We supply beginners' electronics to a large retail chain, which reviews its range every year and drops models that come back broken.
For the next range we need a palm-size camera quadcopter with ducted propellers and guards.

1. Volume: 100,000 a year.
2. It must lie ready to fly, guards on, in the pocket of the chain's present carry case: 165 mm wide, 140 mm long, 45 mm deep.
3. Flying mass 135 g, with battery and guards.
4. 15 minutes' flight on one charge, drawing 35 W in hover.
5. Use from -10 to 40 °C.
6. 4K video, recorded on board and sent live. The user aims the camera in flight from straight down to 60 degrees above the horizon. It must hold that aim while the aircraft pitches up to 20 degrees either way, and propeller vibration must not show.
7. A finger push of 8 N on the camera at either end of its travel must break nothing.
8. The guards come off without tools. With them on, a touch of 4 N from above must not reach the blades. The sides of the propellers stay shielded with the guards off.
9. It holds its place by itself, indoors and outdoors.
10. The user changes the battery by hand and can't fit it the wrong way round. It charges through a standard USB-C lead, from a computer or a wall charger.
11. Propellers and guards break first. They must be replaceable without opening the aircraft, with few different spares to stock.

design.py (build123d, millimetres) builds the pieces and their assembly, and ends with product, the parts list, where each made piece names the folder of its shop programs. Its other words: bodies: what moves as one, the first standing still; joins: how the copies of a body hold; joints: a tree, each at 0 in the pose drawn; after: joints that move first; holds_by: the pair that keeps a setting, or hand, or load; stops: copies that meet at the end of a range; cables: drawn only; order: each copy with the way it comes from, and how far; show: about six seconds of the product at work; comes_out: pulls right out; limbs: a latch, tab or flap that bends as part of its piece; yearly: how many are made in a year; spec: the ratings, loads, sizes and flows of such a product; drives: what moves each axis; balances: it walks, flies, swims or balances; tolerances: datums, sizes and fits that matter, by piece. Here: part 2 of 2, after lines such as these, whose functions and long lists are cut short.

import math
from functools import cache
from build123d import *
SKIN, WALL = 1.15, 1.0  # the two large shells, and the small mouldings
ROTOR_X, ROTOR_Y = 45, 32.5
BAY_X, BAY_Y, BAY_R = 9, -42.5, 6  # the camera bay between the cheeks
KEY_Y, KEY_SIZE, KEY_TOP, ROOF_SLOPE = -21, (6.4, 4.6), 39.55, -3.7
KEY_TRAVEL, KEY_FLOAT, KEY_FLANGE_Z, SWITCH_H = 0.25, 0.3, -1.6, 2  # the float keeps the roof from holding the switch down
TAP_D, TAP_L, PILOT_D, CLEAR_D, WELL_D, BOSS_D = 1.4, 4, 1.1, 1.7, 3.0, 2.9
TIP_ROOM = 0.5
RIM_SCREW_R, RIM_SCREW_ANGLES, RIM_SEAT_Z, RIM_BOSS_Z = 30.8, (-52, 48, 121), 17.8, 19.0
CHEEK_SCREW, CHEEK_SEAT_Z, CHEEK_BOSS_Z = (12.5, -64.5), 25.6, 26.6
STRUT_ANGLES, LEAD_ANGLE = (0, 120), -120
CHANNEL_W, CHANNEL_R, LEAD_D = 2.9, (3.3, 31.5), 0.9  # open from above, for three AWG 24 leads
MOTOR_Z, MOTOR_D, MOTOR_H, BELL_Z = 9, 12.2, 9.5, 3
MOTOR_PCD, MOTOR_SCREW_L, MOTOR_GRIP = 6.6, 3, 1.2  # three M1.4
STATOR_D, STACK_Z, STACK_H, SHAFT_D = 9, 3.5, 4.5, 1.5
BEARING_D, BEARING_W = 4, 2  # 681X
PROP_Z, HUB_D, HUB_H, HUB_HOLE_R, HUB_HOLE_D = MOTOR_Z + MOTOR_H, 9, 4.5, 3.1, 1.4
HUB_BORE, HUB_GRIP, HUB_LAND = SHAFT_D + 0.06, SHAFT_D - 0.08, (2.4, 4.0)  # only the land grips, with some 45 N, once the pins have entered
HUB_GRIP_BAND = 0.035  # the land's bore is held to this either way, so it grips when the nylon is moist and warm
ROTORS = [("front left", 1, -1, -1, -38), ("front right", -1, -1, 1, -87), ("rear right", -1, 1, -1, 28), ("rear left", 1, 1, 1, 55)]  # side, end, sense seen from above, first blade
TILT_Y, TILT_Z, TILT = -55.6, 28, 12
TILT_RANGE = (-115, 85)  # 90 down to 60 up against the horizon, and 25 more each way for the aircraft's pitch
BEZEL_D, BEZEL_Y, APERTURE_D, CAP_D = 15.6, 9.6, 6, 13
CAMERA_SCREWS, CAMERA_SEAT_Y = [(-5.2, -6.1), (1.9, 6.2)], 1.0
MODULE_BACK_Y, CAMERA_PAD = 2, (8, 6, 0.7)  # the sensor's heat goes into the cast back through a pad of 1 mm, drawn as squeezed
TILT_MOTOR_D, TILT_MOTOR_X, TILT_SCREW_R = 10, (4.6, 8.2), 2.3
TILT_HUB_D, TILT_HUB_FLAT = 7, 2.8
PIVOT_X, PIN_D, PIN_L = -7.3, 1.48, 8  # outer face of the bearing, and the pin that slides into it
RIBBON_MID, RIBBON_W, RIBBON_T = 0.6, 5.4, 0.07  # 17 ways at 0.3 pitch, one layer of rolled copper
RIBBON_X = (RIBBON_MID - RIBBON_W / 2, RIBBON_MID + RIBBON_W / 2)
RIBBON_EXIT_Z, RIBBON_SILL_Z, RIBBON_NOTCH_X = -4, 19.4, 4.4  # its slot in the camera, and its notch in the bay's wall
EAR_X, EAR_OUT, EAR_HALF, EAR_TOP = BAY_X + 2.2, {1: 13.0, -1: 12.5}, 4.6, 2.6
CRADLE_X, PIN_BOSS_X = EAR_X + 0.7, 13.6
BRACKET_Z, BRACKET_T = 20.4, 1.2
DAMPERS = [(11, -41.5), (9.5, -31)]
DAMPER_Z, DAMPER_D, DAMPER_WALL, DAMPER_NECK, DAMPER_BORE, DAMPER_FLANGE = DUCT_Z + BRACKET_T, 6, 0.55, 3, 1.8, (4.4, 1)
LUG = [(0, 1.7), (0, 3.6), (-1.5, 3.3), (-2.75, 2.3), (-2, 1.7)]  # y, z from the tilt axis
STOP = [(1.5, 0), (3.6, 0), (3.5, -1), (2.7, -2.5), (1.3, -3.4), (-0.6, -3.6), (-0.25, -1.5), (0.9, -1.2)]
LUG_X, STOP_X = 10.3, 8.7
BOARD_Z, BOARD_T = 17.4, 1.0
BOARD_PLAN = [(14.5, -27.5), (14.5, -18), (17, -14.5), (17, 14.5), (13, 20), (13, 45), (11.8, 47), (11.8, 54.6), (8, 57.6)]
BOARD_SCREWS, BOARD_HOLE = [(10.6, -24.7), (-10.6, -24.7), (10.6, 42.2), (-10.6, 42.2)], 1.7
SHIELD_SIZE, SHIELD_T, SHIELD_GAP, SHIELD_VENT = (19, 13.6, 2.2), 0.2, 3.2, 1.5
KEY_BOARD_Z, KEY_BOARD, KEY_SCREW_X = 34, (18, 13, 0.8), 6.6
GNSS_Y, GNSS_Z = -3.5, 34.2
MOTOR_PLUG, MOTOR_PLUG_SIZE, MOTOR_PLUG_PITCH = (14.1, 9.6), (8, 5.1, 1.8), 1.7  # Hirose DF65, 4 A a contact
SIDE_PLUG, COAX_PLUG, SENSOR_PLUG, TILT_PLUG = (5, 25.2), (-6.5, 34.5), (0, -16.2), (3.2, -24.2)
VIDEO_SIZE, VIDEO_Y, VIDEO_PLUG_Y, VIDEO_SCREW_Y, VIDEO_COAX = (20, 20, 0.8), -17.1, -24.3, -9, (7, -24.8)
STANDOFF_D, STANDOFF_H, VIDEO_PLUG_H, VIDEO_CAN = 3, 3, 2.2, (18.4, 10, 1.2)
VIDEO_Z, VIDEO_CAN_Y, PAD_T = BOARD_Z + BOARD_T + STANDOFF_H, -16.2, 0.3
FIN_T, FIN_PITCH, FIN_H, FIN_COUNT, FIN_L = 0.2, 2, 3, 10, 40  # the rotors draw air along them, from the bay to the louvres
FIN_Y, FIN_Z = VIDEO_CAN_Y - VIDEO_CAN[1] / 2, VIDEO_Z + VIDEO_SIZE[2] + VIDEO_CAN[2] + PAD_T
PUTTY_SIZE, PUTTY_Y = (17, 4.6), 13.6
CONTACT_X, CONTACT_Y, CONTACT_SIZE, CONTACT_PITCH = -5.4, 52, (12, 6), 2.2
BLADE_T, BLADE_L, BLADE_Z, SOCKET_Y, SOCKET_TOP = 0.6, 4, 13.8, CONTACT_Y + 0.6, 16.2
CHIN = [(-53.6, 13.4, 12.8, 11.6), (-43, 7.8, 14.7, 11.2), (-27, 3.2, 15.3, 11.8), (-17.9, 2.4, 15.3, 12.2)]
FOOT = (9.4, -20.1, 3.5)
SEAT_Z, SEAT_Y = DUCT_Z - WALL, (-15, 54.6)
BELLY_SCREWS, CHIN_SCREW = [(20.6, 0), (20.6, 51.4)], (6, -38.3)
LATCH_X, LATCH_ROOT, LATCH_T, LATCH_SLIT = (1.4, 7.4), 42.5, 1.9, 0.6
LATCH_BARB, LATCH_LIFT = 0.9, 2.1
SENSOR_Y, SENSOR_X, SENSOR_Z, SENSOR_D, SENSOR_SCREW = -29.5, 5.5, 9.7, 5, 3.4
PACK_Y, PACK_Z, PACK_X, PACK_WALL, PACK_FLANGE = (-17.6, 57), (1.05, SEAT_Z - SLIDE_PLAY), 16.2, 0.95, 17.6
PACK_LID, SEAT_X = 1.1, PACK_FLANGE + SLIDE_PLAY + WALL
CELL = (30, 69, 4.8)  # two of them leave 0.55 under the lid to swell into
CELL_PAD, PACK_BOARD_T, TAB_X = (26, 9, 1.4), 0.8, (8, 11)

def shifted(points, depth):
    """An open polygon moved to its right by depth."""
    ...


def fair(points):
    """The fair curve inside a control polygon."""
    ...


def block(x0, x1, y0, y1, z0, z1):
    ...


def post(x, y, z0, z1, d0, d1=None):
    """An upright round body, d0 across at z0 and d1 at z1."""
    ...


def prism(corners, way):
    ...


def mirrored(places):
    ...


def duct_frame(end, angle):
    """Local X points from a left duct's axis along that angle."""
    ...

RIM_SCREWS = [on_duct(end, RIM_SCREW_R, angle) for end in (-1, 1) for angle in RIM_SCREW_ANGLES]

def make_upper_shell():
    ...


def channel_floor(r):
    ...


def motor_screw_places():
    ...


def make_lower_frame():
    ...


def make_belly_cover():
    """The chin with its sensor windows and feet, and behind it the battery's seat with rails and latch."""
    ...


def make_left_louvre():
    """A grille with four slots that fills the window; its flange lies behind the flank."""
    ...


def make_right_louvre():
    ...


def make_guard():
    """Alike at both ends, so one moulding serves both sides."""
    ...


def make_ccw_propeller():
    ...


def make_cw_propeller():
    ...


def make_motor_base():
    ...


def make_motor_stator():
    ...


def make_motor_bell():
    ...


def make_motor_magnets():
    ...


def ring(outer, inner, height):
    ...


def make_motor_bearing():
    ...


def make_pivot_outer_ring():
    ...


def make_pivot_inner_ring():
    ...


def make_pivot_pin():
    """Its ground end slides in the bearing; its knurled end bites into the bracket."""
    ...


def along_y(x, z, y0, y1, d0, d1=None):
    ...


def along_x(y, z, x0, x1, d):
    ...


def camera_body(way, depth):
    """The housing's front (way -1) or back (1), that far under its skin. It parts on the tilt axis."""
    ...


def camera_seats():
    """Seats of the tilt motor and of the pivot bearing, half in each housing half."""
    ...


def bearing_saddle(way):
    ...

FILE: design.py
def make_camera_front():
    with BuildPart() as front:
        add(camera_body(-1, 0))
        add(along_y(0, 0, -5.0, -BEZEL_Y, BEZEL_D + 0.3, BEZEL_D - 0.2))
        fillet(front.edges().group_by(Axis.Y)[0], 0.35)
        add([camera_body(-1, WALL), along_y(0, 0, -5, 1.6 - BEZEL_Y, 12, 11.6), along_y(0, 0, 0.6 - BEZEL_Y, -11, CAP_D + 0.9)], mode=Mode.SUBTRACT)
        add(along_y(0, 0, 0.7 - BEZEL_Y, 0.2 - BEZEL_Y, CAP_D))  # the lens cap, with a groove round it
        inside = camera_body(-1, WALL / 2) + along_y(0, 0, -3, 1.1 - BEZEL_Y, 13)
        add(bearing_saddle(-1) & inside)
        for x, z in CAMERA_SCREWS:
            add([along_y(x, z, 0, -9, BOSS_D, BOSS_D + 0.3) & inside, block(x - 0.5, x + 0.5, -7, 0, *sorted((z, 1.6 * z))) & inside])
            add(along_y(x, z, 1, CAMERA_SEAT_Y - TAP_L - TIP_ROOM, PILOT_D), mode=Mode.SUBTRACT)
        add(prism([(-LUG_X, y, z) for y, z in LUG], (LUG_X + PIVOT_X - 0.4, 0, 0)))  # the lug that meets the end stops
        add([*camera_seats(), along_y(0, 0, -5, -11, APERTURE_D), along_y(0, 0, -5, 1.2 - BEZEL_Y, 7.3)], mode=Mode.SUBTRACT)
    return front.part


def camera_wells():
    return [along_y(x, z, CAMERA_SEAT_Y, 10, WELL_D - 0.1, WELL_D + 0.7) for x, z in CAMERA_SCREWS]


def ribbon_slot():
    with BuildPart() as slot:
        with BuildSketch(Plane.XZ.offset(-3)):
            with Locations((RIBBON_MID, RIBBON_EXIT_Z)):
                SlotOverall(RIBBON_W + 0.6, 1.1)
        extrude(amount=-7, taper=-2)
    return slot.part


def camera_casting():
    """The back as it leaves the die. Two ribs press the pad on the sensor's board."""
    with BuildPart() as back:
        add(camera_body(1, 0))
        add(camera_body(1, WALL), mode=Mode.SUBTRACT)
        inside = camera_body(1, WALL / 2)
        add([Pos(Z=z) * bearing_saddle(1) & inside for z in (0, -3)])  # the saddle runs into the lower boss
        add([along_y(x, z, 0, 9, 4.9, 5.8) & inside for x, z in CAMERA_SCREWS])
        with BuildSketch(Plane.XZ.offset(-MODULE_BACK_Y - CAMERA_PAD[2]), mode=Mode.PRIVATE) as ribs:
            with Locations((0, -1.5), (0, 1.7)):
                SlotOverall(CAMERA_PAD[0] - 1.2, 1.2)
        add([Solid.extrude_taper(face, (0, 7, 0), -2.5) & inside for face in ribs.sketch.faces()])
        add([*camera_seats(), *camera_wells(), ribbon_slot()], mode=Mode.SUBTRACT)
    return back.part


def make_camera_back():
    with BuildPart() as back:
        add(camera_casting())
        add([along_y(x, z, -1, 2, CLEAR_D) for x, z in CAMERA_SCREWS], mode=Mode.SUBTRACT)
    return back.part


def make_ribbon_seal():
    """Sealant that fills the slot round the ribbon and keeps it off the casting."""
    with BuildPart() as seal:
        add(ribbon_slot() & camera_body(1, 0))
        add([camera_body(1, WALL), block(*RIBBON_X, 0, 12, RIBBON_EXIT_Z - 0.1, RIBBON_EXIT_Z + 0.1)], mode=Mode.SUBTRACT)
    return seal.part


def make_camera_module():
    with BuildPart() as module:
        add([block(-4.3, 4.3, -3, MODULE_BACK_Y, -3.65, 3.65), along_y(0, 0, -3, 1.2 - BEZEL_Y, 7.2)])
        add(along_y(0, 0, 1.6 - BEZEL_Y, -10, 5.4), mode=Mode.SUBTRACT)
    return module.part


def make_lens():
    with BuildPart() as lens:
        with BuildSketch(Plane.XY):
            with BuildLine():
                crown = ThreePointArc((0, 0.45 - BEZEL_Y), (1.4, 0.6 - BEZEL_Y), (2.7, 1.0 - BEZEL_Y))
                Polyline(crown @ 1, (2.7, 1.6 - BEZEL_Y), (0, 1.6 - BEZEL_Y), crown @ 0)
            make_face()
        revolve(axis=Axis.Y)
    return lens.part


def make_tilt_rotor():
    x0, x1 = TILT_MOTOR_X
    with BuildPart() as rotor:
        add(along_x(0, 0, x0, x1, TILT_MOTOR_D))
        add(along_x(0, 0, x0 + 0.5, x1, TILT_MOTOR_D - 2.2), mode=Mode.SUBTRACT)
        add(along_x(0, 0, x0, x1 + 0.5, 1.0))
    return rotor.part


def make_tilt_stator():
    x0, x1 = TILT_MOTOR_X
    with BuildPart() as stator:
        add([along_x(0, 0, x0 + 0.6, x1 - 0.2, TILT_MOTOR_D - 2.5), along_x(0, 0, x1 - 0.2, CRADLE_X, TILT_HUB_D)])
        add([along_x(0, 0, x0, x1 + 0.6, 1.04), *(along_x(way * TILT_SCREW_R, 0, CRADLE_X - 2.4, CRADLE_X, TAP_D) for way in (-1, 1))], mode=Mode.SUBTRACT)
        add(block(x1 + 1, CRADLE_X, -4, 4, -4, -TILT_HUB_FLAT), mode=Mode.SUBTRACT)
    return stator.part


def stop_block():
    """The camera's lug meets it 5 degrees beyond both ends of the range; it is sized for 9 N on the bezel's edge."""
    return prism([(-EAR_X - 0.5, TILT_Y + y, TILT_Z + z) for y, z in STOP], (EAR_X + 0.5 - STOP_X, 0, 0))


def drafted(x0, x1, y0, y1):
    """An upright body on the bracket's plate, with its draft."""
    with BuildPart() as body:
        with BuildSketch(Plane.XY.offset(BRACKET_Z + BRACKET_T)):
            Polygon((x0, y0), (x1, y0), (x1, y1), (x0, y1), align=None)
        extrude(amount=12, dir=(0, 0, 1), taper=0.7)
    return body.part


def bracket_holes(side):
    """Left: the tilt motor's screws. Right: the pivot pin, pressed in flush."""
    if side > 0:
        return [along_x(TILT_Y + way * TILT_SCREW_R, TILT_Z, CRADLE_X, EAR_X + 9, CLEAR_D) for way in (-1, 1)]
    return [along_x(TILT_Y, TILT_Z, -EAR_X, -EAR_X - 9, PIN_D - 0.02).fuse(Solid.make_cone(PIN_D / 2 - 0.1, PIN_D / 2 + 0.4, 0.5, Plane((0.45 - PIN_BOSS_X, TILT_Y, TILT_Z), z_dir=(-1, 0, 0))))]


def cradle():
    """The tilt motor's hub drops into this pocket and rests on its flat; its lead drops into the slot."""
    half, top = TILT_HUB_D / 2 + 0.05, EAR_TOP + 0.1
    side = [(half, -TILT_HUB_FLAT), (half + 0.05, top - 1), (half + 0.45, top)]
    pocket = prism([(EAR_X - 1, TILT_Y + y, TILT_Z + z) for y, z in (*side, *((-y, z) for y, z in side[::-1]))], (3, 0, 0))
    pocket &= prism([(x, TILT_Y - 6, TILT_Z + z) for x, z in ((EAR_X - 1, -4), (CRADLE_X, -4), (CRADLE_X, top - 1), (CRADLE_X + 0.4, top), (EAR_X - 1, top))], (0, 12, 0))
    return [pocket, prism([(EAR_X, TILT_Y + y, TILT_Z + z) for y, z in ((-0.35, -2), (0.35, -2), (0.5, top), (-0.5, top))], (3, 0, 0))]


def make_gimbal_bracket():
    (x0, y0), (x1, y1) = DAMPERS
    lobe, reach, corner, top = DAMPER_NECK / 2 + 1.1, EAR_X - BAY_X + BAY_R, (BAY_X - BAY_R, BAY_Y - BAY_R), BRACKET_Z + BRACKET_T
    half = [(PIN_BOSS_X, TILT_Y - EAR_HALF), (PIN_BOSS_X, y0), (x1 + lobe - 0.2, y0 + 5), (x1 + lobe - 0.2, y1), (x1 - lobe, y1), (x1 - lobe - 2.5, y1 - 3)]
    with BuildPart() as bracket:
        with BuildSketch(Plane.XY.offset(BRACKET_Z)):
            Polygon(*half, *((-x, y) for x, y in half[::-1]), align=None)
            with Locations((0, corner[1] + reach)):
                RectangleRounded(2 * EAR_X, 40, reach, align=(Align.CENTER, Align.MAX), mode=Mode.SUBTRACT)
            with Locations(*mirrored(DAMPERS[1:])):
                Circle(lobe)
            with Locations(*mirrored(DAMPERS)):
                Circle(DAMPER_NECK / 2, mode=Mode.SUBTRACT)
        extrude(amount=BRACKET_T)
        ear = prism([(-20, y, z) for y, z in ((TILT_Y - EAR_HALF, top), (y0 - 2.6, top), (y0 - 3.4, top + 1.6), (TILT_Y + EAR_HALF, TILT_Z + EAR_TOP), (TILT_Y - EAR_HALF + 0.1, TILT_Z + EAR_TOP))], (40, 0, 0))
        add([ear & drafted(*sorted((side * EAR_X, side * EAR_OUT[side])), -70, -40) for side in (-1, 1)])
        pin_boss = along_x(TILT_Y, TILT_Z, -EAR_X, -14, 3.6) + block(-14, -EAR_X, TILT_Y - 1.9, TILT_Y + 1.9, BRACKET_Z, TILT_Z - 0.5)
        add([stop_block(), pin_boss & drafted(-PIN_BOSS_X, -EAR_X - 0.2, TILT_Y - 1.85, TILT_Y + 1.85)])
        add([*cradle(), *bracket_holes(1), *bracket_holes(-1)], mode=Mode.SUBTRACT)
    return bracket.part


def damper_hollow(reach):
    """The inside of the ball, with its bores drawn out to reach."""
    half, bore = (BRACKET_Z - DAMPER_Z) / 2, DAMPER_BORE / 2
    with BuildPart() as hollow:
        with BuildSketch(Plane.XZ):
            with BuildLine():
                ball = ThreePointArc((1.7, DAMPER_WALL - half), (DAMPER_D / 2 - DAMPER_WALL, 0), (1.7, half - DAMPER_WALL))
                Polyline(ball @ 1, (bore, half - 0.3), (bore, reach[1]), (0, reach[1]), (0, reach[0]), (bore, reach[0]), (bore, 0.3 - half), ball @ 0)
            make_face()
        revolve(axis=Axis.Z)
    return hollow.part


def make_damper():
    """A hollow ball of 30 Shore A about its middle, with a neck and a coned button at each end."""
    half, neck, (flange, height) = (BRACKET_Z - DAMPER_Z) / 2, DAMPER_NECK / 2, DAMPER_FLANGE
    under = half + BRACKET_T
    button = [(neck, half), (neck, under), (flange / 2, under), (flange / 2, under + 0.4), (neck, under + height), (0, under + height)]
    with BuildPart() as damper:
        with BuildSketch(Plane.XZ):
            with BuildLine():
                ball = ThreePointArc((2, -half), (DAMPER_D / 2, 0), (2, half))
                Polyline(ball @ 1, *button, *((r, -z) for r, z in button[::-1]), ball @ 0)
            make_face()
        revolve(axis=Axis.Z)
        add(damper_hollow((-6, 6)), mode=Mode.SUBTRACT)
    return damper.part


SILL = RIBBON_SILL_Z + RIBBON_T / 2
RIBBON_PLUG_Z = VIDEO_Z + VIDEO_SIZE[2] + 0.5
RIBBON = [(-26.6, RIBBON_PLUG_Z), (-30.2, RIBBON_PLUG_Z), (-30.2, SILL), (-35, SILL), (-42, SILL), (-44.4, SILL), (-46.2, 16.4), (-48.4, 12.2), (-52.2, 12.2), (-53.1, 15.4), (-52.2, 17)]
RIBBON_SLACK = [(-45.7, 20), (-46.3, 18.6), (-47.8, 17.9), (-50.5, 17.9), RIBBON[-1]]  # the bight behind the camera, which pays out as it looks down


def make_camera_ribbon():
    """The flexible circuit, from the video module to where its slack loop rises to the camera. The loop is 30 long from sill to slot, rolls on a radius of 1.8 or more, and takes 0.8 mN m at most."""
    sides = [fair([(RIBBON_X[0], y, z) for y, z in shifted(RIBBON, way * RIBBON_T / 2)]) for way in (-1, 1)]
    outline = Wire([*sides, *(Edge.make_line(sides[0] @ k, sides[1] @ k) for k in (0, 1))])
    with BuildPart() as ribbon:
        extrude(Face(outline), RIBBON_X[1] - RIBBON_X[0], dir=(1, 0, 0))
    return ribbon.part


def make_power_key():
    """The smoked key in the roof; the status lamps shine through it."""
    roof = Plane((0, 0, 0), z_dir=(0, -math.sin(math.radians(ROOF_SLOPE)), math.cos(math.radians(ROOF_SLOPE))), x_dir=(1, 0, 0))
    with BuildPart() as key:
        with BuildSketch(Plane.XY.offset(KEY_FLANGE_Z - 0.4)):
            RectangleRounded(*KEY_SIZE, 0.5)
        extrude(amount=3)
        split(bisect_by=roof, keep=Keep.BOTTOM)
        with BuildSketch(roof.offset(KEY_FLANGE_Z)):
            RectangleRounded(KEY_SIZE[0] + 2, KEY_SIZE[1] + 2, 1)
        extrude(amount=-1.0)
        add(post(0, 0, -1.5, SWITCH_Z + SWITCH_H - KEY_TOP, 2))
    return key.part


SWITCH_Z = KEY_BOARD_Z + KEY_BOARD[2]


def make_switch_body():
    with BuildPart() as body:
        add(block(-1.95, 1.95, -1.45, 1.45, 0, 1.6))
        add(post(0, 0, 0.6, 2, 1.7), mode=Mode.SUBTRACT)
    return body.part


def make_switch_plunger():
    with BuildPart() as plunger:
        add(post(0, 0, 0.6 + KEY_TRAVEL, SWITCH_H, 1.6))
    return plunger.part


def make_key_board():
    with BuildPart() as board:
        with BuildSketch():
            RectangleRounded(*KEY_BOARD[:2], 1)
            with GridLocations(2 * KEY_SCREW_X, 0, 2, 1):
                Circle(BOARD_HOLE / 2, mode=Mode.SUBTRACT)
        extrude(amount=KEY_BOARD[2])
    return board.part


def make_main_board():
    with BuildPart() as board:
        with BuildSketch() as plan:
            Polygon(*BOARD_PLAN, *((-x, y) for x, y in BOARD_PLAN[::-1]), align=None)
            fillet(plan.vertices(), 1)
            with Locations(*BOARD_SCREWS):
                Circle(BOARD_HOLE / 2, mode=Mode.SUBTRACT)
        extrude(amount=BOARD_T)
    return board.part


def make_shield_can():
    w, l, h = SHIELD_SIZE
    t = SHIELD_T
    with BuildPart() as can:
        for span, length, plane in ((w, l, Plane.XZ), (l, w, Plane.YZ)):
            with BuildSketch(plane) as section:
                Rectangle(span, h, align=(Align.CENTER, Align.MIN))
                fillet(section.vertices().group_by(Axis.Y)[-1], 2 * t)
                with Locations((0, -1)):
                    RectangleRounded(span - 2 * t, h - t + 1, t, align=(Align.CENTER, Align.MIN), mode=Mode.SUBTRACT)
            extrude(amount=length / 2 - 2 * t, both=True)
        with GridLocations(w / 2, l / 2, 2, 2):
            Cylinder(SHIELD_VENT / 2, 3 * h, mode=Mode.SUBTRACT)  # vents for the barometer
        with GridLocations(w, 0, 2, 1):
            Box(4 * t, SHIELD_GAP, 3 * h, mode=Mode.SUBTRACT)  # where it hung on the strip
    return can.part


def make_heat_spreader():
    """A strip folded into fins; it lies on its lower crests."""
    folds = [(k * FIN_PITCH, z) for k in range(FIN_COUNT) for z in (FIN_H - FIN_T / 2, FIN_T / 2)[::(-1) ** k]]
    line = [(0, FIN_H), *folds[1:-1], (folds[-1][0], FIN_H)]
    with BuildPart() as fins:
        with BuildSketch(Plane.XZ):
            Polygon(*shifted(line, FIN_T / 2), *shifted(line, -FIN_T / 2)[::-1], align=None)
        extrude(amount=FIN_L, dir=(0, 1, 0))
    return fins.part


def slab(w, l, h, r=0.5):
    with BuildPart() as part:
        with BuildSketch():
            RectangleRounded(w, l, r)
        extrude(amount=h)
    return part.part


def make_thermal_putty():
    return slab(*PUTTY_SIZE, FIN_Z - BOARD_Z - BOARD_T)


def make_thermal_pad():
    return slab(*VIDEO_CAN[:2], PAD_T)


def make_camera_pad():
    return slab(*CAMERA_PAD)


def make_cell_pad():
    """It lies between the cells' ends and the protection board; each tab passes through a hole of its own."""
    with BuildPart() as pad:
        add(slab(*CELL_PAD))
        with Locations(*mirrored([(x, (0.5 - k) * CELL[2]) for k, x in enumerate(TAB_X)])):
            Hole(1)
    return pad.part


def make_video_module():
    """The camera's processor board, drawn in its place along Y. It plugs down on the main board, and one screw holds it."""
    (w, l, t), (can_w, can_l, can_h) = VIDEO_SIZE, VIDEO_CAN
    with BuildPart() as module:
        add([Pos(Y=VIDEO_Y) * slab(w, l, t, 1.5), Pos(0, VIDEO_CAN_Y, t) * slab(can_w, can_l, can_h), Pos(0, VIDEO_CAN_Y, -1) * slab(13, 9, 1)])  # board, processor and radio, memory
        add([Pos(0, VIDEO_PLUG_Y, VIDEO_PLUG_H - STANDOFF_H) * slab(5.7, 3.8, STANDOFF_H - VIDEO_PLUG_H, 0.2), post(*VIDEO_COAX, t, t + 1.25, 2)])  # its plug, and its U.FL socket
        add(Pos(RIBBON_MID, RIBBON[0][0] + 1.6, t) * slab(RIBBON_W + 1.6, 3.2, 1, 0.2))  # the ribbon's flip-lock socket
        add(post(0, VIDEO_SCREW_Y, -1, 2, CLEAR_D), mode=Mode.SUBTRACT)
    return module.part


def make_standoff():
    return ring(STANDOFF_D, TAP_D, STANDOFF_H)


def make_foam_tape():
    return slab(12, 13, 1)


def make_aerial():
    return slab(6, 12, 0.2)


def make_gnss_module():
    with BuildPart() as module:
        add([block(-7.5, 7.5, -7.5, 7.5, -4, 0), block(-8, 8, -8, 8, -4.8, -4), block(-6, 6, -6.5, 3, -6.2, -4.8), block(-3.5, 3.5, 3.8, 8, -7.2, -4.8)])  # patch, board, can, socket
    return module.part


def make_down_sensor():
    with BuildPart() as module:
        add([block(-10, 10, -5.4, 5.4, 0, 0.8), block(3, 9.5, -2, 3, 0.8, 3.0)])
        add([post(side * SENSOR_X, 0, 0, -4.2, SENSOR_D) for side in (-1, 1)])  # flow camera and infrared ranger
        add([post(side * SENSOR_X, 0, -3.9, -5, 3) for side in (-1, 1)], mode=Mode.SUBTRACT)
        add([post(0, way * SENSOR_SCREW, -1, 2, CLEAR_D) for way in (-1, 1)], mode=Mode.SUBTRACT)
    return module.part


def make_battery_contacts():
    """The header under the main board. Its five blades hang edgeways to the pack, so play fore and aft or up and down costs no contact force."""
    with BuildPart() as header:
        Box(*CONTACT_SIZE, 0.8, align=(Align.CENTER, Align.CENTER, Align.MAX))
        with BuildSketch():
            with GridLocations(CONTACT_PITCH, 0, 5, 1):
                SlotOverall(BLADE_L, BLADE_T, rotation=90)
        extrude(amount=BLADE_Z - BOARD_Z)
    return header.part


def pack_body(depth):
    (y0, y1), (z0, z1) = PACK_Y, PACK_Z
    with BuildPart() as body:
        with BuildSketch(Plane.XY.offset(z1 - PACK_LID)):
            with Locations((0, (y0 + y1) / 2)):
                RectangleRounded(2 * (PACK_X - depth), y1 - y0 - 2 * depth, 2.5 - depth)
        extrude(amount=z0 + depth - z1 + PACK_LID, taper=1)
        fillet(body.edges().group_by(Axis.Z)[0], 2 - depth)
    return body.part


PACK_FEET = [(side * 9.5, 50) for side in (-1, 1)]
CELL_Y, CELL_Z = PACK_Y[0] + PACK_WALL + 0.35 + CELL[1] / 2, PACK_Z[0] + PACK_WALL
CELL_END = CELL_Y + CELL[1] / 2
PACK_BOARD_Y = CELL_END + CELL_PAD[2]


def make_battery_case():
    with BuildPart() as case:
        add(pack_body(0))
        add([post(x, y, PACK_Z[0] + 0.3, 0, FOOT[2], FOOT[2] - 0.7) for x, y in PACK_FEET])
        add([pack_body(PACK_WALL), *(post(x, y, 0.9, 5, 1.2, 1.6) for x, y in PACK_FEET)], mode=Mode.SUBTRACT)
        for side in (-1, 1):  # the foam pad presses the protection board against two ribs
            back = PACK_BOARD_Y + PACK_BOARD_T
            add(prism([(side * 11.5 - WALL / 2, y, z) for y, z in ((back, 1), (back + 0.08, 10), (back + 0.6, 11), (PACK_Y[1], 11), (PACK_Y[1], 1))], (WALL, 0, 0)) & pack_body(PACK_WALL / 2))
    return case.part


def make_battery_lid():
    """Its flanges ride on the rails. Its shoulders stop a pack that is offered back to front."""
    (y0, y1), top = PACK_Y, PACK_Z[1]
    with BuildPart() as lid:
        with BuildSketch(Plane.XY.offset(top - PACK_LID)):
            with Locations((0, (y0 + y1) / 2)):
                RectangleRounded(2 * PACK_FLANGE, y1 - y0, 2.5)
            with Locations((0, y1)):
                RectangleRounded(2 * SEAT_X, y1 - SEAT_Y[1] - 0.5, 0.4, align=(Align.CENTER, Align.MAX))
            with Locations((CONTACT_X, SOCKET_Y)):
                RectangleRounded(CONTACT_SIZE[0] + 0.2, CONTACT_SIZE[1] + 0.2, 0.3, mode=Mode.SUBTRACT)
        extrude(amount=PACK_LID)
        with BuildSketch(Plane.XY.offset(top - PACK_LID)):  # tongues set it in the case while the bond cures
            with Locations(*mirrored([(PACK_X - PACK_WALL - 0.6, (y0 + y1) / 2)])):
                Rectangle(WALL, 60)
            with Locations((0, y0 + PACK_WALL + 0.6), (6.5, y1 - PACK_WALL - 0.6)):
                Rectangle(7, WALL)
        extrude(amount=-0.5)
    return lid.part


def make_cell():
    with BuildPart() as cell:
        Box(*CELL, align=(Align.CENTER, Align.CENTER, Align.MIN))
        fillet(cell.edges(), 1.2)
    return cell.part


def make_protection_board():
    """It stands behind the cells, drawn in its place. Its socket rises through the lid; twin springs pinch each blade, deep in their slots."""
    top, back, (w, l) = PACK_Z[1] - PACK_LID, PACK_BOARD_Y + PACK_BOARD_T, CONTACT_SIZE
    slot = [(0.8, -l / 2), (0.55, 0.8 - l / 2), (0.55, -1.4), (BLADE_T / 2, -0.6), (0.55, 0.2), (0.55, l / 2 - 0.8)]
    with BuildPart() as board:
        add([block(-13, 13, PACK_BOARD_Y, back, CELL_Z, top), Pos(CONTACT_X, SOCKET_Y, top) * slab(w, l, SOCKET_TOP - top, 0.3)])
        add([block(x - 2, x + 2, back, back + 0.9, 4.5, 9.5) for x in (-7, 0, 7)])
        with BuildSketch(Plane.XY.offset(BLADE_Z - 0.5)):
            with Locations(*[(CONTACT_X + k * CONTACT_PITCH, SOCKET_Y) for k in range(-2, 3)]):
                Polygon(*slot, *((-x, y) for x, y in slot[::-1]), align=None)
        extrude(amount=5, mode=Mode.SUBTRACT)
    return board.part


def screw(length, head_d, head_h, point):
    with BuildPart() as part:
        with BuildSketch(Plane.XZ):
            Polygon((0, -length), (TAP_D / 2 - point / 2, -length), (TAP_D / 2, point - length), (TAP_D / 2, 0), (head_d / 2, 0), (head_d / 2, head_h * 0.6), (head_d * 0.35, head_h), (0, head_h), align=None)
        revolve(axis=Axis.Z)
        with Locations((0, 0, head_h)):
            Box(1.4, 0.35, head_h, mode=Mode.SUBTRACT)
            Box(0.35, 1.4, head_h, mode=Mode.SUBTRACT)
    return part.part


def make_shell_screw():
    return screw(TAP_L, 2.7, 1.16, 1.0)


def make_motor_screw():
    return screw(MOTOR_SCREW_L, 2.5, 0.6, 0.2)


ROTOR_AT = [(side * ROTOR_X, end * ROTOR_Y) for _, side, end, _, _ in ROTORS]
STATORS = [Location((x, y, MOTOR_Z), (0, 0, 90 - 90 * side)) for (x, y), (_, side, *_) in zip(ROTOR_AT, ROTORS)]
BELLS = [Location((x, y, MOTOR_Z), (0, 0, rotor[4])) for (x, y), rotor in zip(ROTOR_AT, ROTORS)]
PIVOT = Location((0, TILT_Y, TILT_Z))
CAMERA = PIVOT * Rot(X=-TILT)
UP = Rot(X=180)  # a screw that is driven from below
AERIALS = [Location((-14.6, -52, 30), (0, -88.8, 0)), Location((0, 41.5, 30), (-9.4, 0, 0))]  # video in the right cheek, control under the tail's roof
VIDEO_TOP = VIDEO_Z + VIDEO_SIZE[2]

if __name__ == "__main__":
    shell_screw, motor_screw, damper, cell, aerial = make_shell_screw(), make_motor_screw(), make_damper(), make_cell(), make_aerial()
    base, stator, bearing, bell, magnets = make_motor_base(), make_motor_stator(), make_motor_bearing(), make_motor_bell(), make_motor_magnets()
    cw, ccw = make_cw_propeller(), make_ccw_propeller()
    assembly = Compound(children=[
        Location() * make_lower_frame(),  # Lower frame-1
        Location() * make_upper_shell(),  # Upper shell-1
        Location() * make_belly_cover(),  # Belly cover-1
        Location() * make_left_louvre(),  # Left louvre-1
        Location() * make_right_louvre(),  # Right louvre-1
        Location() * make_guard(),  # Left guard-1
        Rot(Z=180) * make_guard(),  # Right guard-1
        *[place * base for place in STATORS],  # Motor base
        *[place * stator for place in STATORS],  # Motor stator
        *[place * Pos(Z=z) * bearing for place in STATORS for z in (0, STACK_Z + STACK_H - BEARING_W)],  # Motor bearing
        *[place * bell for place in BELLS],  # Motor bell
        *[place * magnets for place in BELLS],  # Motor magnets
        *[place * Pos(Z=MOTOR_H) * cw for place in BELLS[::2]],  # CW propeller
        *[place * Pos(Z=MOTOR_H) * ccw for place in BELLS[1::2]],  # CCW propeller
        *[place * Pos(x, y, -MOTOR_GRIP) * UP * motor_screw for place in STATORS for x, y in motor_screw_places()],  # Motor screw
        *[PIVOT * Pos(EAR_OUT[1] - 0.07, way * TILT_SCREW_R, 0) * Rot(Y=90) * motor_screw for way in (-1, 1)],  # Motor screw
        *[Pos(0, VIDEO_SCREW_Y, VIDEO_TOP) * motor_screw],  # Motor screw
        CAMERA * make_camera_front(),  # Camera front-1
        CAMERA * make_camera_back(),  # Camera back-1
        CAMERA * make_ribbon_seal(),  # Ribbon seal-1
        CAMERA * make_camera_module(),  # Camera module-1
        CAMERA * Pos(Y=MODULE_BACK_Y) * Rot(X=-90) * make_camera_pad(),  # Camera pad-1
        CAMERA * make_lens(),  # Camera lens-1
        CAMERA * make_tilt_rotor(),  # Tilt motor rotor-1
        PIVOT * make_tilt_stator(),  # Tilt motor stator-1
        CAMERA * Pos(X=PIVOT_X) * Rot(Y=90) * make_pivot_outer_ring(),  # Pivot bearing outer ring-1
        PIVOT * Pos(X=PIVOT_X) * Rot(Y=90) * make_pivot_inner_ring(),  # Pivot bearing inner ring-1
        PIVOT * Pos(X=0.1 - PIN_BOSS_X) * Rot(Y=90) * make_pivot_pin(),  # Pivot pin-1
        Location() * make_gimbal_bracket(),  # Gimbal bracket-1
        *[Pos(x, y, (DAMPER_Z + BRACKET_Z) / 2) * damper for x, y in mirrored(DAMPERS)],  # Damper
        Location() * make_camera_ribbon(),  # Camera ribbon-1
        Pos(Z=BOARD_Z) * make_main_board(),  # Main board-1
        Pos(Z=BOARD_Z + BOARD_T) * make_shield_can(),  # Shield can-1

        Pos(CONTACT_X, CONTACT_Y, BOARD_Z) * make_battery_contacts(),  # Battery contacts-1
        Pos(0, VIDEO_SCREW_Y, BOARD_Z + BOARD_T) * make_standoff(),  # Standoff-1
        Pos(Z=VIDEO_Z) * make_video_module(),  # Video module-1
        Pos(0, VIDEO_CAN_Y, FIN_Z - PAD_T) * make_thermal_pad(),  # Thermal pad-1
        Pos(-FIN_PITCH * (FIN_COUNT - 1) / 2, FIN_Y, FIN_Z) * make_heat_spreader(),  # Heat spreader-1
        Pos(0, PUTTY_Y, BOARD_Z + BOARD_T) * make_thermal_putty(),  # Thermal putty-1
        Pos(0, SENSOR_Y, SENSOR_Z) * make_down_sensor(),  # Downward sensor-1
        Pos(0, GNSS_Y, GNSS_Z) * make_gnss_module(),  # Satellite module-1
        Pos(0, GNSS_Y, GNSS_Z) * make_foam_tape(),  # Foam tape-1
        *[place * aerial for place in AERIALS],  # Aerial
        Pos(0, KEY_Y, KEY_TOP) * make_power_key(),  # Power key-1
        Pos(0, KEY_Y, KEY_BOARD_Z) * make_key_board(),  # Key board-1
        Pos(0, KEY_Y, SWITCH_Z) * make_switch_body(),  # Power switch-1
        Pos(0, KEY_Y, SWITCH_Z) * make_switch_plunger(),  # Power switch plunger-1
        Location() * make_battery_case(),  # Battery case-1
        Location() * make_battery_lid(),  # Battery lid-1
        *[Pos(0, CELL_Y, CELL_Z + k * CELL[2]) * cell for k in range(2)],  # Cell
        Pos(0, CELL_END, CELL_Z + CELL[2]) * Rot(X=-90) * make_cell_pad(),  # Cell pad-1
        Location() * make_protection_board(),  # Protection board-1
        *[Pos(x, y, RIM_SEAT_Z) * UP * shell_screw for x, y in mirrored(RIM_SCREWS)],  # Shell screw
        *[Pos(x, y, CHEEK_SEAT_Z) * UP * shell_screw for x, y in mirrored([CHEEK_SCREW])],  # Shell screw
        *[Pos(x, y, SEAT_Z) * UP * shell_screw for x, y in mirrored([*BELLY_SCREWS, CHIN_SCREW])],  # Shell screw
        *[Pos(x, y, BOARD_Z + BOARD_T) * shell_screw for x, y in BOARD_SCREWS],  # Shell screw
        *[Pos(side * KEY_SCREW_X, KEY_Y, KEY_BOARD_Z) * UP * shell_screw for side in (1, -1)],  # Shell screw
        *[Pos(0, SENSOR_Y + way * SENSOR_SCREW, SENSOR_Z + 0.8) * shell_screw for way in (-1, 1)],  # Shell screw
        *[CAMERA * Pos(x, CAMERA_SEAT_Y, z) * Rot(X=-90) * shell_screw for x, z in CAMERA_SCREWS],  # Shell screw
    ])


def copies(name, first, last):
    return [f"{name}-{k}" for k in range(first, last + 1)]


def moulded(folder, material, finish, **more):
    return {"folder": folder, "material": material, "finish": finish, **more}


def bought(name, material, finish, grams, **more):
    return {"bought": name, "material": material, "finish": finish, "grams": grams, **more}


def tapped(start, end):
    return {"male": False, "d": TAP_D, "pitch": 0.3, "from": start, "to": end}


GREY, BLACK = "#c6c5bf plastic", "#1b1b1c plastic"
# A rotor hovers at 22,300 rpm with 2.7 mN m and 2.0 A. A shunt in its bridge limits it to 3.5 A and 4.9 mN m, which 30,000 rpm take at 6.6 V; the four then lift 280 g.
MOTOR = "brushless outrunner motor 0904.5, 9N12P, 6500 KV, 7.3 V 3.5 A, sensorless, shaft 1.5, AWG 24 leads with DF65 plug"
TILT_MOTOR = "direct-drive brushless gimbal motor 10 x 7.3, 7.3 V 0.3 A, with Hall angle encoder"
PIVOT_BEARING = "ball bearing 681X, 1.5 x 4 x 2"
SWITCH = "tact switch 3.9 x 2.9 x 2, 1.6 N, with return dome"
CAMERA_UNIT = "camera head 12 MP, 4K, 118 degree lens, MIPI, 0.5 W"
PACK = ["Battery case-1", "Battery lid-1", "Cell-1", "Cell-2", "Cell pad-1", "Protection board-1"]
LATCH_SWING = 5
DOWN, ABOVE = [0, 0, -1], [0, 0, 1]
PROPELLERS = ["CW propeller-1", "CCW propeller-1", "CW propeller-2", "CCW propeller-2"]


def put(names, way=None, travel=30, **more):
    return {"put": names if isinstance(names, list) else [names], **({"from": way, "travel": travel} if way else {}), **more}


def motor_parts(k):
    return [f"Motor base-{k}", f"Motor stator-{k}", *copies("Motor bearing", 2 * k - 1, 2 * k), f"Motor bell-{k}", f"Motor magnets-{k}"]


# Rails. VBAT: the pack's two cells, 7.3 V, 5.5 A in hover and 13.5 A at most, through the blade contacts (J11) and the main switch (Q26, Q27), which the power key closes, to the five motor bridges and the video module.
# 3V3: step-down converter on the main board, 1 A, switched by the power key. VBUS: USB-C, 5 V, to the charger ahead of the main switch; the data pair tells it whether to take 0.5 or 1.5 A, and goes to the video module's memory.
# Rotor motors: three AWG 24 leads each, gripped in the struts, to 4 A plugs (J1 to J4) and a MOSFET bridge with gate drivers, shunt and sensorless controller; 3.5 A at most, also when blocked.
# Tilt motor and its Hall encoder: flat lead to the gimbal bridge (J8), 0.3 A.
# Camera: ribbon to the video module, which plugs on J5 and takes 0.35 A for both. Satellite module: J6. Power key, status and charge lamps: J7. Downward sensor: J9.
# Aerials: 5.8 GHz video to the U.FL socket of the video module; 2.4 GHz control to J10, through a band filter.
# The transmitter's stop command and the controller's watchdog take all drivers off; there is no brake and no stop button on board.
PLUG_Z, LEAD_BEND = BOARD_Z + BOARD_T + 0.9, 4.2


def cable(d, colour, points, bodies=()):
    ways = [list((Vector(b) - Vector(a)).normalized()) for a, b in zip([points[0], *points], [*points[1:], points[-1]])]
    return {"d": d, "finish": f"{colour} rubber", "through": [[dict(bodies).get(k, "airframe"), list(p), way] for k, (p, way) in enumerate(zip(points, ways))]}


def motor_lead(side, end, k):
    """One of three leads (k -1, 0, 1): along the strut's channel, round a bend in the waist, and into its plug."""
    lane, turn = duct_frame(end, LEAD_ANGLE), LEAD_BEND + k * LEAD_D
    run = [(lane * Pos(r, end * k * LEAD_D, channel_floor(r) + lift)).position for r, lift in ((3.4, 0.75), (6, 0.7), (9, 0.5), (18, 0.5), (26, 0.5), (29, 0.6))]
    bend = [(lane * Pos(CHANNEL_R[1] + turn * math.sin(math.radians(a)), end * (turn * math.cos(math.radians(a)) - LEAD_BEND), z)).position for a, z in ((0, 16.6), (36, 17.2), (72, 17.8), (108, 18.4))]
    x, y = MOTOR_PLUG[0] + MOTOR_PLUG_SIZE[1] / 2, MOTOR_PLUG[1] - k * MOTOR_PLUG_PITCH
    return [(side * px, py, pz) for px, py, pz in (*run, *bend, (x + 3.6 - 0.4 * k, end * (y - 2 + 0.2 * k), PLUG_Z - 0.2), (x + 1.8 - 0.2 * k, end * (y - 0.6), PLUG_Z), (x, end * y, PLUG_Z))]


def on_camera(x, y, z):
    return tuple((CAMERA * Pos(x, y, z)).position)


def bundle(d, colours, points, across, bodies=()):
    """Cores side by side."""
    shifts = [Vector(across).normalized() * (k - (len(colours) - 1) / 2) * (d + 0.06) for k in range(len(colours))]
    return [cable(d, colour, [tuple(Vector(p) + shift) for p in points], bodies) for colour, shift in zip(colours, shifts)]


CORES, SIDEWAYS = ("red", "white", "yellow", "black"), (1, 0, 0)
CABLES = [
    *[cable(LEAD_D, colour, motor_lead(side, end, k)) for _, side, end, _, _ in ROTORS for k, colour in enumerate(("red", "black", "white"), -1)],
    *bundle(RIBBON_T, ["orange"] * 2, [*(on_camera(RIBBON_MID, y, z) for y, z in ((MODULE_BACK_Y, -3.6), (4, RIBBON_EXIT_Z), (6.5, RIBBON_EXIT_Z), (7.9, RIBBON_EXIT_Z), (9.4, RIBBON_EXIT_Z), (10.7, -4.6))),
                                       *((RIBBON_MID, y, z) for y, z in RIBBON_SLACK)], SIDEWAYS, dict.fromkeys(range(6), "camera")),
    *bundle(0.25, ["orange"] * 3, [(CRADLE_X, TILT_Y, TILT_Z), (13.2, TILT_Y, TILT_Z + 0.3), (14, TILT_Y + 1.2, TILT_Z + 1.6), (13.9, -51, 29.6), (13, -44, 28), (8, -36, 25.5), (5.2, -31, 22.6), (4.9, -30.4, 18.6), (4.7, -29.2, 16.6), (4.2, -27, 16.4)], (1, 0, 1)),
    # The leads from the shell and the belly have loops, so they are plugged with the cover held 40 mm off.
    *bundle(0.5, CORES, [(0, GNSS_Y + 8, GNSS_Z - 6), (0.5, 12, 28.4), (2.5, 26, 29), (3, 35, 29), (3, 36.7, 28.3), (3, 37.4, 26.8), (3, 36.7, 25.3), (3, 35, 24.7), (4, 27, 24.5), (4.8, 22, 23.8),
                         (5, 20.3, 23), (5, 19.7, 21.5), (5, 20.4, 19.9), (SIDE_PLUG[0], SIDE_PLUG[1] - 2.4, PLUG_Z)], SIDEWAYS),
    *bundle(0.5, (*CORES, "blue"), [(0, KEY_Y, KEY_BOARD_Z - 0.9), (0, -25, 32.6), (-0.5, -31, 32.4), (-1, -32.9, 31.6), (-1.5, -33.6, 30), (-2.2, -32.9, 28.4), (-3, -31, 27.7), (-5.5, -20, 27.5), (-6.2, -10, 27.35), (-6.2, 5, 27.35), (-6, 18, 27.4),
                                    (-5.4, 26, 26.6), (-5, 30, 24.6), (-5, 31, 22.2), (-5, 29.8, 20), (-SIDE_PLUG[0], SIDE_PLUG[1] + 2, PLUG_Z)], SIDEWAYS),
    *bundle(0.5, CORES, [(6, SENSOR_Y + 3, SENSOR_Z + 2), (6, -22.6, 10.8), (5, -21, 7.6), (1, -22.4, 5.4), (-3.5, -22.8, 7.4), (-2.5, -21.4, 11.6), (0, -20.2, 14.6), (*SENSOR_PLUG, BOARD_Z - 1.5)], SIDEWAYS),
    cable(0.8, "grey", [(-14.1, -47, 30), (-11.3, -36, 30), (-9.6, -24, 30), (-7.6, -16.5, 30), (-2, -13.8, 30), (4.6, -15.2, 30), (7.8, -21, 30.2), (8.2, -29, 30.2), (8.2, -31.6, 29.2), (8, -32.6, 27),
                        (7.8, -31.6, 24.8), (7.4, -29, 23.9), (*VIDEO_COAX, VIDEO_TOP + 1.7)]),
    cable(0.8, "grey", [(0, 36, 30.6), (2, 25, 31.6), (4.2, 13, 32.4), (3, 9.4, 32.6), (0, 8.2, 32.6), (-3.2, 9.4, 32.4), (-4.6, 13, 32), (-5, 26, 30.2), (-5, 37, 28.2), (-5.2, 40.4, 26.8), (-5.5, 41.6, 24),
                        (-5.8, 40.4, 21.4), (-6.2, 37.6, 20.2), (*COAX_PLUG, PLUG_Z + 0.5)]),
    *[cable(0.8, colour, [(side * x, y, CELL_Z + (k + 0.5) * CELL[2]) for y in (CELL_END, PACK_BOARD_Y)], dict.fromkeys(range(2), "battery"))
      for k, x in enumerate(TAB_X) for side, colour in ((1, "red"), (-1, "black"))],  # each cell's two tabs
]

BEHIND = [0, math.cos(math.radians(TILT)), -math.sin(math.radians(TILT))]
product = {
    "name": "Palm-size camera quadcopter with ducted propellers and guards",
    "yearly": 100000,
    "pieces": {
        "Lower frame": moulded("lower_frame", "PC-ABS", GREY),
        "Upper shell": moulded("upper_shell", "PC-ABS", GREY),
        "Belly cover": moulded("belly_cover", "PC-ABS", GREY),
        "Left louvre": moulded("left_louvre", "ABS", BLACK),
        "Right louvre": moulded("right_louvre", "ABS", BLACK),
        "Left guard": moulded("left_guard", "PA6-GF30", BLACK, flexible=True),
        "Right guard": moulded("left_guard", "PA6-GF30", BLACK, flexible=True),
        "CW propeller": moulded("cw_propeller", "PA6", "#3b3837 plastic"),
        "CCW propeller": moulded("ccw_propeller", "PA6", "#3b3837 plastic"),
        "Camera front": moulded("camera_front", "PC-ABS", BLACK),
        "Camera back": moulded("camera_back", "aluminium A380", "#1b1b1c paint"),
        "Gimbal bracket": moulded("gimbal_bracket", "PC-ABS", BLACK),
        "Damper": moulded("damper", "silicone", "grey rubber"),
        "Power key": moulded("power_key", "PC", "#5a5651 plastic"),
        "Battery case": moulded("battery_case", "PC-ABS V0", GREY),
        "Battery lid": moulded("battery_lid", "PC-ABS V0", GREY),
        "Main board": {"folder": "main_board", "material": "FR4", "finish": BLACK},
        "Key board": {"folder": "key_board", "material": "FR4", "finish": BLACK},
        "Shield can": {"folder": "shield_can", "material": "nickel silver", "finish": "nickel"},
        "Heat spreader": {"folder": "heat_spreader", "material": "aluminium 1050-H14", "finish": "aluminium"},
        "Motor base": bought(MOTOR, "aluminium", "black anodised", 0.3, threads=[tapped([x, y, 0], [x, y, 2]) for x, y in motor_screw_places()]),
        "Motor stator": bought(MOTOR, "copper on silicon steel", "copper", 1.5),
        "Motor bearing": bought(MOTOR, "bearing steel", "steel", 0.12),
        "Motor bell": bought(MOTOR, "steel", "nickel", 1.4),
        "Motor magnets": bought(MOTOR, "neodymium magnet", "nickel", 0.9),
        "Tilt motor stator": bought(TILT_MOTOR, "aluminium and copper", "black anodised", 0.9,
                                    threads=[tapped([CRADLE_X, way * TILT_SCREW_R, 0], [CRADLE_X - 2.4, way * TILT_SCREW_R, 0]) for way in (-1, 1)]),
        "Tilt motor rotor": bought(TILT_MOTOR, "steel", "blackened steel", 1.0),
        "Pivot bearing outer ring": bought(PIVOT_BEARING, "bearing steel", "steel", 0.07),
        "Pivot bearing inner ring": bought(PIVOT_BEARING, "bearing steel", "steel", 0.05),
        "Pivot pin": bought("ground steel pin 1.48 x 8, one end straight-knurled to 1.6", "stainless steel", "steel", 0.11),
        "Camera module": bought(CAMERA_UNIT, "plastic and glass", BLACK, 1.8),
        "Camera lens": bought(CAMERA_UNIT, "glass", "#4b3d46 glass", 0.1),
        "Camera ribbon": bought("single-layer flexible printed cable 0.07 thick, 17 ways at 0.3 pitch", "copper in polyimide", "#c8661e plastic", 0.05, flexible=True),
        "Ribbon seal": bought("neutral-cure silicone sealant, 0.01 cm3", "silicone", "black rubber", 0.01),
        "Camera pad": bought("self-adhesive soft thermal gap pad 8 x 6 x 1, 3 W/mK, 30 Shore 00", "silicone", "#5aa7e0 rubber", 0.12),
        "Video module": bought("split-camera video module 20 x 20: 4K30 H.265 recorder with gyro stabilisation, 32 GB eMMC, USB 2.0, 5.8 GHz Wi-Fi on U.FL, 5 to 12 V 2 W", "FR4 and steel", "nickel", 3.0),
        "Standoff": bought("solder-on standoff M1.4 x 3", "brass", "nickel", 0.14, threads=[tapped([0, 0, STANDOFF_H], [0, 0, 0])]),
        "Thermal pad": bought("self-adhesive thermal pad 18 x 10 x 0.3, 3 W/mK", "silicone", "#5aa7e0 rubber", 0.13),
        "Downward sensor": bought("optical flow and infrared range sensor module, UART, 3.3 V 0.15 W", "FR4 and plastic", BLACK, 1.3),
        "Satellite module": bought("GNSS receiver module with 15 mm ceramic patch, UART, 3.3 V 0.1 W", "ceramic and FR4", "#b9a58a plastic", 4.6),
        "Foam tape": bought("double-sided foam tape pad 12 x 13 x 1", "foam", "black foam", 0.05),
        "Thermal putty": bought("silicone gap-filling putty, 3 W/mK, 0.4 cm3", "silicone", "#5aa7e0 rubber", 0.8),
        "Aerial": bought("self-adhesive flexible 2.4 and 5.8 GHz antenna 12 x 6 with 80 mm U.FL lead", "polyimide", BLACK, 0.15),
        "Power switch": bought(SWITCH, "plastic and steel", "steel", 0.04),
        "Power switch plunger": bought(SWITCH, "plastic", BLACK, 0.01),
        "Battery contacts": bought("blade battery header, 5 ways at 2.2 pitch, 8 A a way", "LCP and brass", "gold", 0.35),
        "Cell": bought("lithium-ion pouch cell 4.8 x 30 x 69, 3.65 V 1.435 Ah, 5.24 Wh, 10 C", "lithium cell", "aluminium", 20),
        "Cell pad": bought("self-adhesive foam pad 26 x 9 x 2, die-cut", "foam", "black foam", 0.06),  # drawn as squeezed
        "Protection board": bought("2S protection and balancing board 15 A with 20 A fuse, thermistor and shrouded blade socket", "FR4", "green plastic", 1.3),
        "Shell screw": {"bought": f"TAPPING {TAP_D}x{TAP_L}"},
        "Motor screw": bought("micro screw M1.4 x 3, flat cross-recess head, nylon patch", "steel", "blackened steel", 0.05,
                              threads=[{"male": True, "d": TAP_D, "pitch": 0.3, "from": [0, 0, 0], "to": [0, 0, -MOTOR_SCREW_L]}]),
    },
    "bodies": {
        "airframe": ["Lower frame-1"],  # with the gimbal bracket, which floats on its dampers, and the guards, which unclip
        **{f"{rotor[0]} rotor": [f"Motor bell-{k}", f"Motor magnets-{k}", PROPELLERS[k - 1]] for k, rotor in enumerate(ROTORS, 1)},
        "camera": ["Camera front-1", "Camera back-1", "Ribbon seal-1", "Camera module-1", "Camera pad-1", "Camera lens-1", "Tilt motor rotor-1", "Pivot bearing outer ring-1", *copies("Shell screw", 29, 30)],
        "key": ["Power key-1", "Power switch plunger-1"],  # the key only lies on the plunger, which doesn't follow it up through its float
        "battery": PACK,
    },
    "joins": [
        *[[name, f"Motor bell-{k}", "press"] for k, name in enumerate(PROPELLERS, 1)],  # two pins on the bell carry the torque
        ["Left louvre-1", "Upper shell-1", "glue"], ["Right louvre-1", "Upper shell-1", "glue"],
        ["Left guard-1", "Lower frame-1", "snap"], ["Right guard-1", "Lower frame-1", "snap"],
        ["Aerial-1", "Upper shell-1", "glue"], ["Aerial-2", "Upper shell-1", "glue"],
        ["Foam tape-1", "Upper shell-1", "glue"], ["Foam tape-1", "Satellite module-1", "glue"],
        ["Tilt motor rotor-1", "Camera front-1", "glue"], ["Camera module-1", "Camera front-1", "glue"], ["Camera lens-1", "Camera module-1", "glue"],
        ["Camera pad-1", "Camera module-1", "glue"], ["Ribbon seal-1", "Camera back-1", "glue"],
        ["Pivot bearing outer ring-1", "Camera front-1", "glue"], ["Pivot pin-1", "Gimbal bracket-1", "press"],  # its knurl holds the pin, which slides in the bearing's bore
        *[[name, other, "snap"] for name in copies("Damper", 1, 4) for other in ("Gimbal bracket-1", "Lower frame-1")],  # buttoned in by their soft flanges
        *[[name, "Main board-1", "solder"] for name in ("Shield can-1", "Battery contacts-1", "Standoff-1")], ["Power switch-1", "Key board-1", "solder"],
        ["Thermal pad-1", "Video module-1", "glue"], ["Heat spreader-1", "Thermal pad-1", "glue"],
        ["Thermal putty-1", "Heat spreader-1", "glue"],
        ["Camera ribbon-1", "Lower frame-1", "glue"],
        ["Battery lid-1", "Battery case-1", "glue"], ["Cell-1", "Battery case-1", "glue"], ["Cell-2", "Cell-1", "glue"],
        ["Cell pad-1", "Cell-1", "glue"], ["Protection board-1", "Battery case-1", "glue"],
    ],
    "joints": [
        *[{"name": f"{rotor[0]} rotor", "type": "hinge", "on": "airframe", "moves": f"{rotor[0]} rotor", "at": [x, y, PROP_Z], "axis": [0, 0, rotor[3]]} for rotor, (x, y) in zip(ROTORS, ROTOR_AT)],
        {"name": "camera tilt", "type": "hinge", "on": "airframe", "moves": "camera", "at": [0, TILT_Y, TILT_Z], "axis": [-1, 0, 0], "range": [angle - TILT for angle in TILT_RANGE]},
        {"name": "power key", "type": "slide", "on": "airframe", "moves": "key", "at": [0, KEY_Y, KEY_TOP], "axis": DOWN, "range": [-KEY_FLOAT, KEY_TRAVEL], "holds_by": ["Power switch plunger-1", "Power switch-1"]},
        {"name": "battery", "type": "slide", "on": "airframe", "moves": "battery", "at": [0, PACK_Y[1], PACK_Z[1]], "axis": [0, 1, 0], "range": [CHIN[-1][0] - PACK_Y[0], 80],
         "comes_out": True, "after": {"latch": LATCH_SWING}, "holds_by": ["Belly cover-1", "Battery lid-1"]},
    ],
    "limbs": [{"name": "latch", "of": "Belly cover-1", "box": [[LATCH_X[0] - 0.3, LATCH_ROOT + 0.2, PACK_Z[1] - LATCH_BARB - 0.3], [LATCH_X[1] + 0.3, PACK_Y[1] + 4, SEAT_Z + LATCH_T + 0.3]],
               "at": [0, LATCH_ROOT, SEAT_Z + LATCH_T / 2], "axis": [1, 0, 0], "range": [0, LATCH_SWING]}],
    "stops": [
        {"joint": "power key", "at": -KEY_FLOAT, "between": ["Power key-1", "Upper shell-1"]},
        {"joint": "power key", "at": KEY_TRAVEL, "between": ["Power switch plunger-1", "Power switch-1"]},
        {"joint": "battery", "at": CHIN[-1][0] - PACK_Y[0], "between": ["Battery lid-1", "Belly cover-1"]},
    ],
    "drives": [
        *[{"joint": f"{rotor[0]} rotor", "by": [f"Motor stator-{k}", f"Motor bell-{k}"], "rated": 0.003, "peak": 0.0049, "speed": 180000} for k, rotor in enumerate(ROTORS, 1)],
        {"joint": "camera tilt", "by": ["Tilt motor stator-1", "Tilt motor rotor-1"], "rated": 0.001, "peak": 0.002, "speed": 200},
    ],
    "tolerances": {name: {"features": [{"at": [HUB_GRIP / 2, 0, sum(HUB_LAND) / 2], "size": [-HUB_GRIP_BAND, HUB_GRIP_BAND]}]} for name in ("CW propeller", "CCW propeller")},
    "balances": True,
    "cables": CABLES,
    "order": [
        put("Lower frame-1"),
        *[step for k in range(1, 5) for step in (put(motor_parts(k), ABOVE), put(copies("Motor screw", 3 * k - 2, 3 * k), DOWN, 10))],  # each motor's leads are laid into its strut as it goes in
        {"group": "electronics", "steps": [put("Main board-1"), put(["Shield can-1", "Standoff-1"], ABOVE, 10), put("Battery contacts-1", DOWN, 10)]},
        put("@electronics", ABOVE),
        put(copies("Shell screw", 21, 24), ABOVE, 10),
        put("Video module-1", ABOVE, 10),
        put("Motor screw-15", ABOVE, 10),
        put(["Thermal pad-1", "Thermal putty-1"], ABOVE, 10),
        put("Heat spreader-1", ABOVE, 10),
        {"group": "camera", "steps": [
            put("Camera front-1"),
            put(["Camera module-1", "Camera lens-1"], BEHIND, 15),
            put("Camera pad-1", BEHIND, 15),
            put(["Tilt motor stator-1", "Tilt motor rotor-1"], BEHIND, 15),
            put(["Pivot bearing outer ring-1", "Pivot bearing inner ring-1"], BEHIND, 15),
            put("Camera back-1", BEHIND, 15),
            put(copies("Shell screw", 29, 30), BEHIND, 15),
            put("Ribbon seal-1", BEHIND, 5)]},
        {"group": "gimbal", "steps": [
            put("Gimbal bracket-1"),
            put(copies("Damper", 1, 4), DOWN, 10),
            put("@camera", ABOVE),
            put(copies("Motor screw", 13, 14), [1, 0, 0], 10),
            put("Pivot pin-1", [-1, 0, 0], 12)]},
        put("@gimbal", ABOVE),
        put("Camera ribbon-1", in_place="threaded"),
        {"group": "key board", "steps": [put("Key board-1"), put(["Power switch-1", "Power switch plunger-1"], ABOVE, 10)]},
        {"group": "top", "steps": [
            put("Upper shell-1"),
            put("Left louvre-1", path=[[-4, 0, 0], [0, 0, -20]]),
            put("Right louvre-1", path=[[4, 0, 0], [0, 0, -20]]),
            put("Aerial-1", path=[[1, 0, 0], [0, 0, -25]]),
            put("Aerial-2", DOWN),
            put("Power key-1", DOWN),
            put("@key board", DOWN),
            put(copies("Shell screw", 25, 26), DOWN),
            put("Foam tape-1", DOWN),
            put("Satellite module-1", DOWN)]},
        put("@top", ABOVE, 40),
        put(copies("Shell screw", 1, 14), DOWN, 20),
        {"group": "belly", "steps": [
            put("Belly cover-1"), put("Downward sensor-1", ABOVE, 15), put(copies("Shell screw", 27, 28), ABOVE, 15)]},
        put("@belly", DOWN),
        put(copies("Shell screw", 15, 20), DOWN, 20),
        put(PROPELLERS, ABOVE, 15),  # with each shaft standing on an anvil pin
        put(["Left guard-1", "Right guard-1"], ABOVE, 20),
        {"group": "battery", "steps": [
            put("Battery case-1"), put("Cell-1", ABOVE, 15), put("Cell-2", ABOVE, 15), put("Cell pad-1", ABOVE, 15), put("Protection board-1", ABOVE, 15), put("Battery lid-1", ABOVE, 10)]},
        put("@battery", [0, 1, 0], 85),
    ],
    "show": [
        {"move": {"power key": KEY_TRAVEL}, "seconds": 0.3},
        {"move": {"power key": 0}, "light": True, "seconds": 0.3},
        *[{"move": {**{f"{rotor[0]} rotor": turn for rotor in ROTORS}, "camera tilt": tilt - TILT}, "seconds": seconds, "steady": True}
          for turn, tilt, seconds in ((720, 0, 1.0), (2520, -90, 1.6), (5040, 60, 2.0), (6120, TILT, 1.0))],
    ],
    "spec": {"size": [160, 135, 40], "grams": 135, "volts": 7.3, "watts": 35, "run_hours": 0.25, "celsius": [-10, 40]},
}
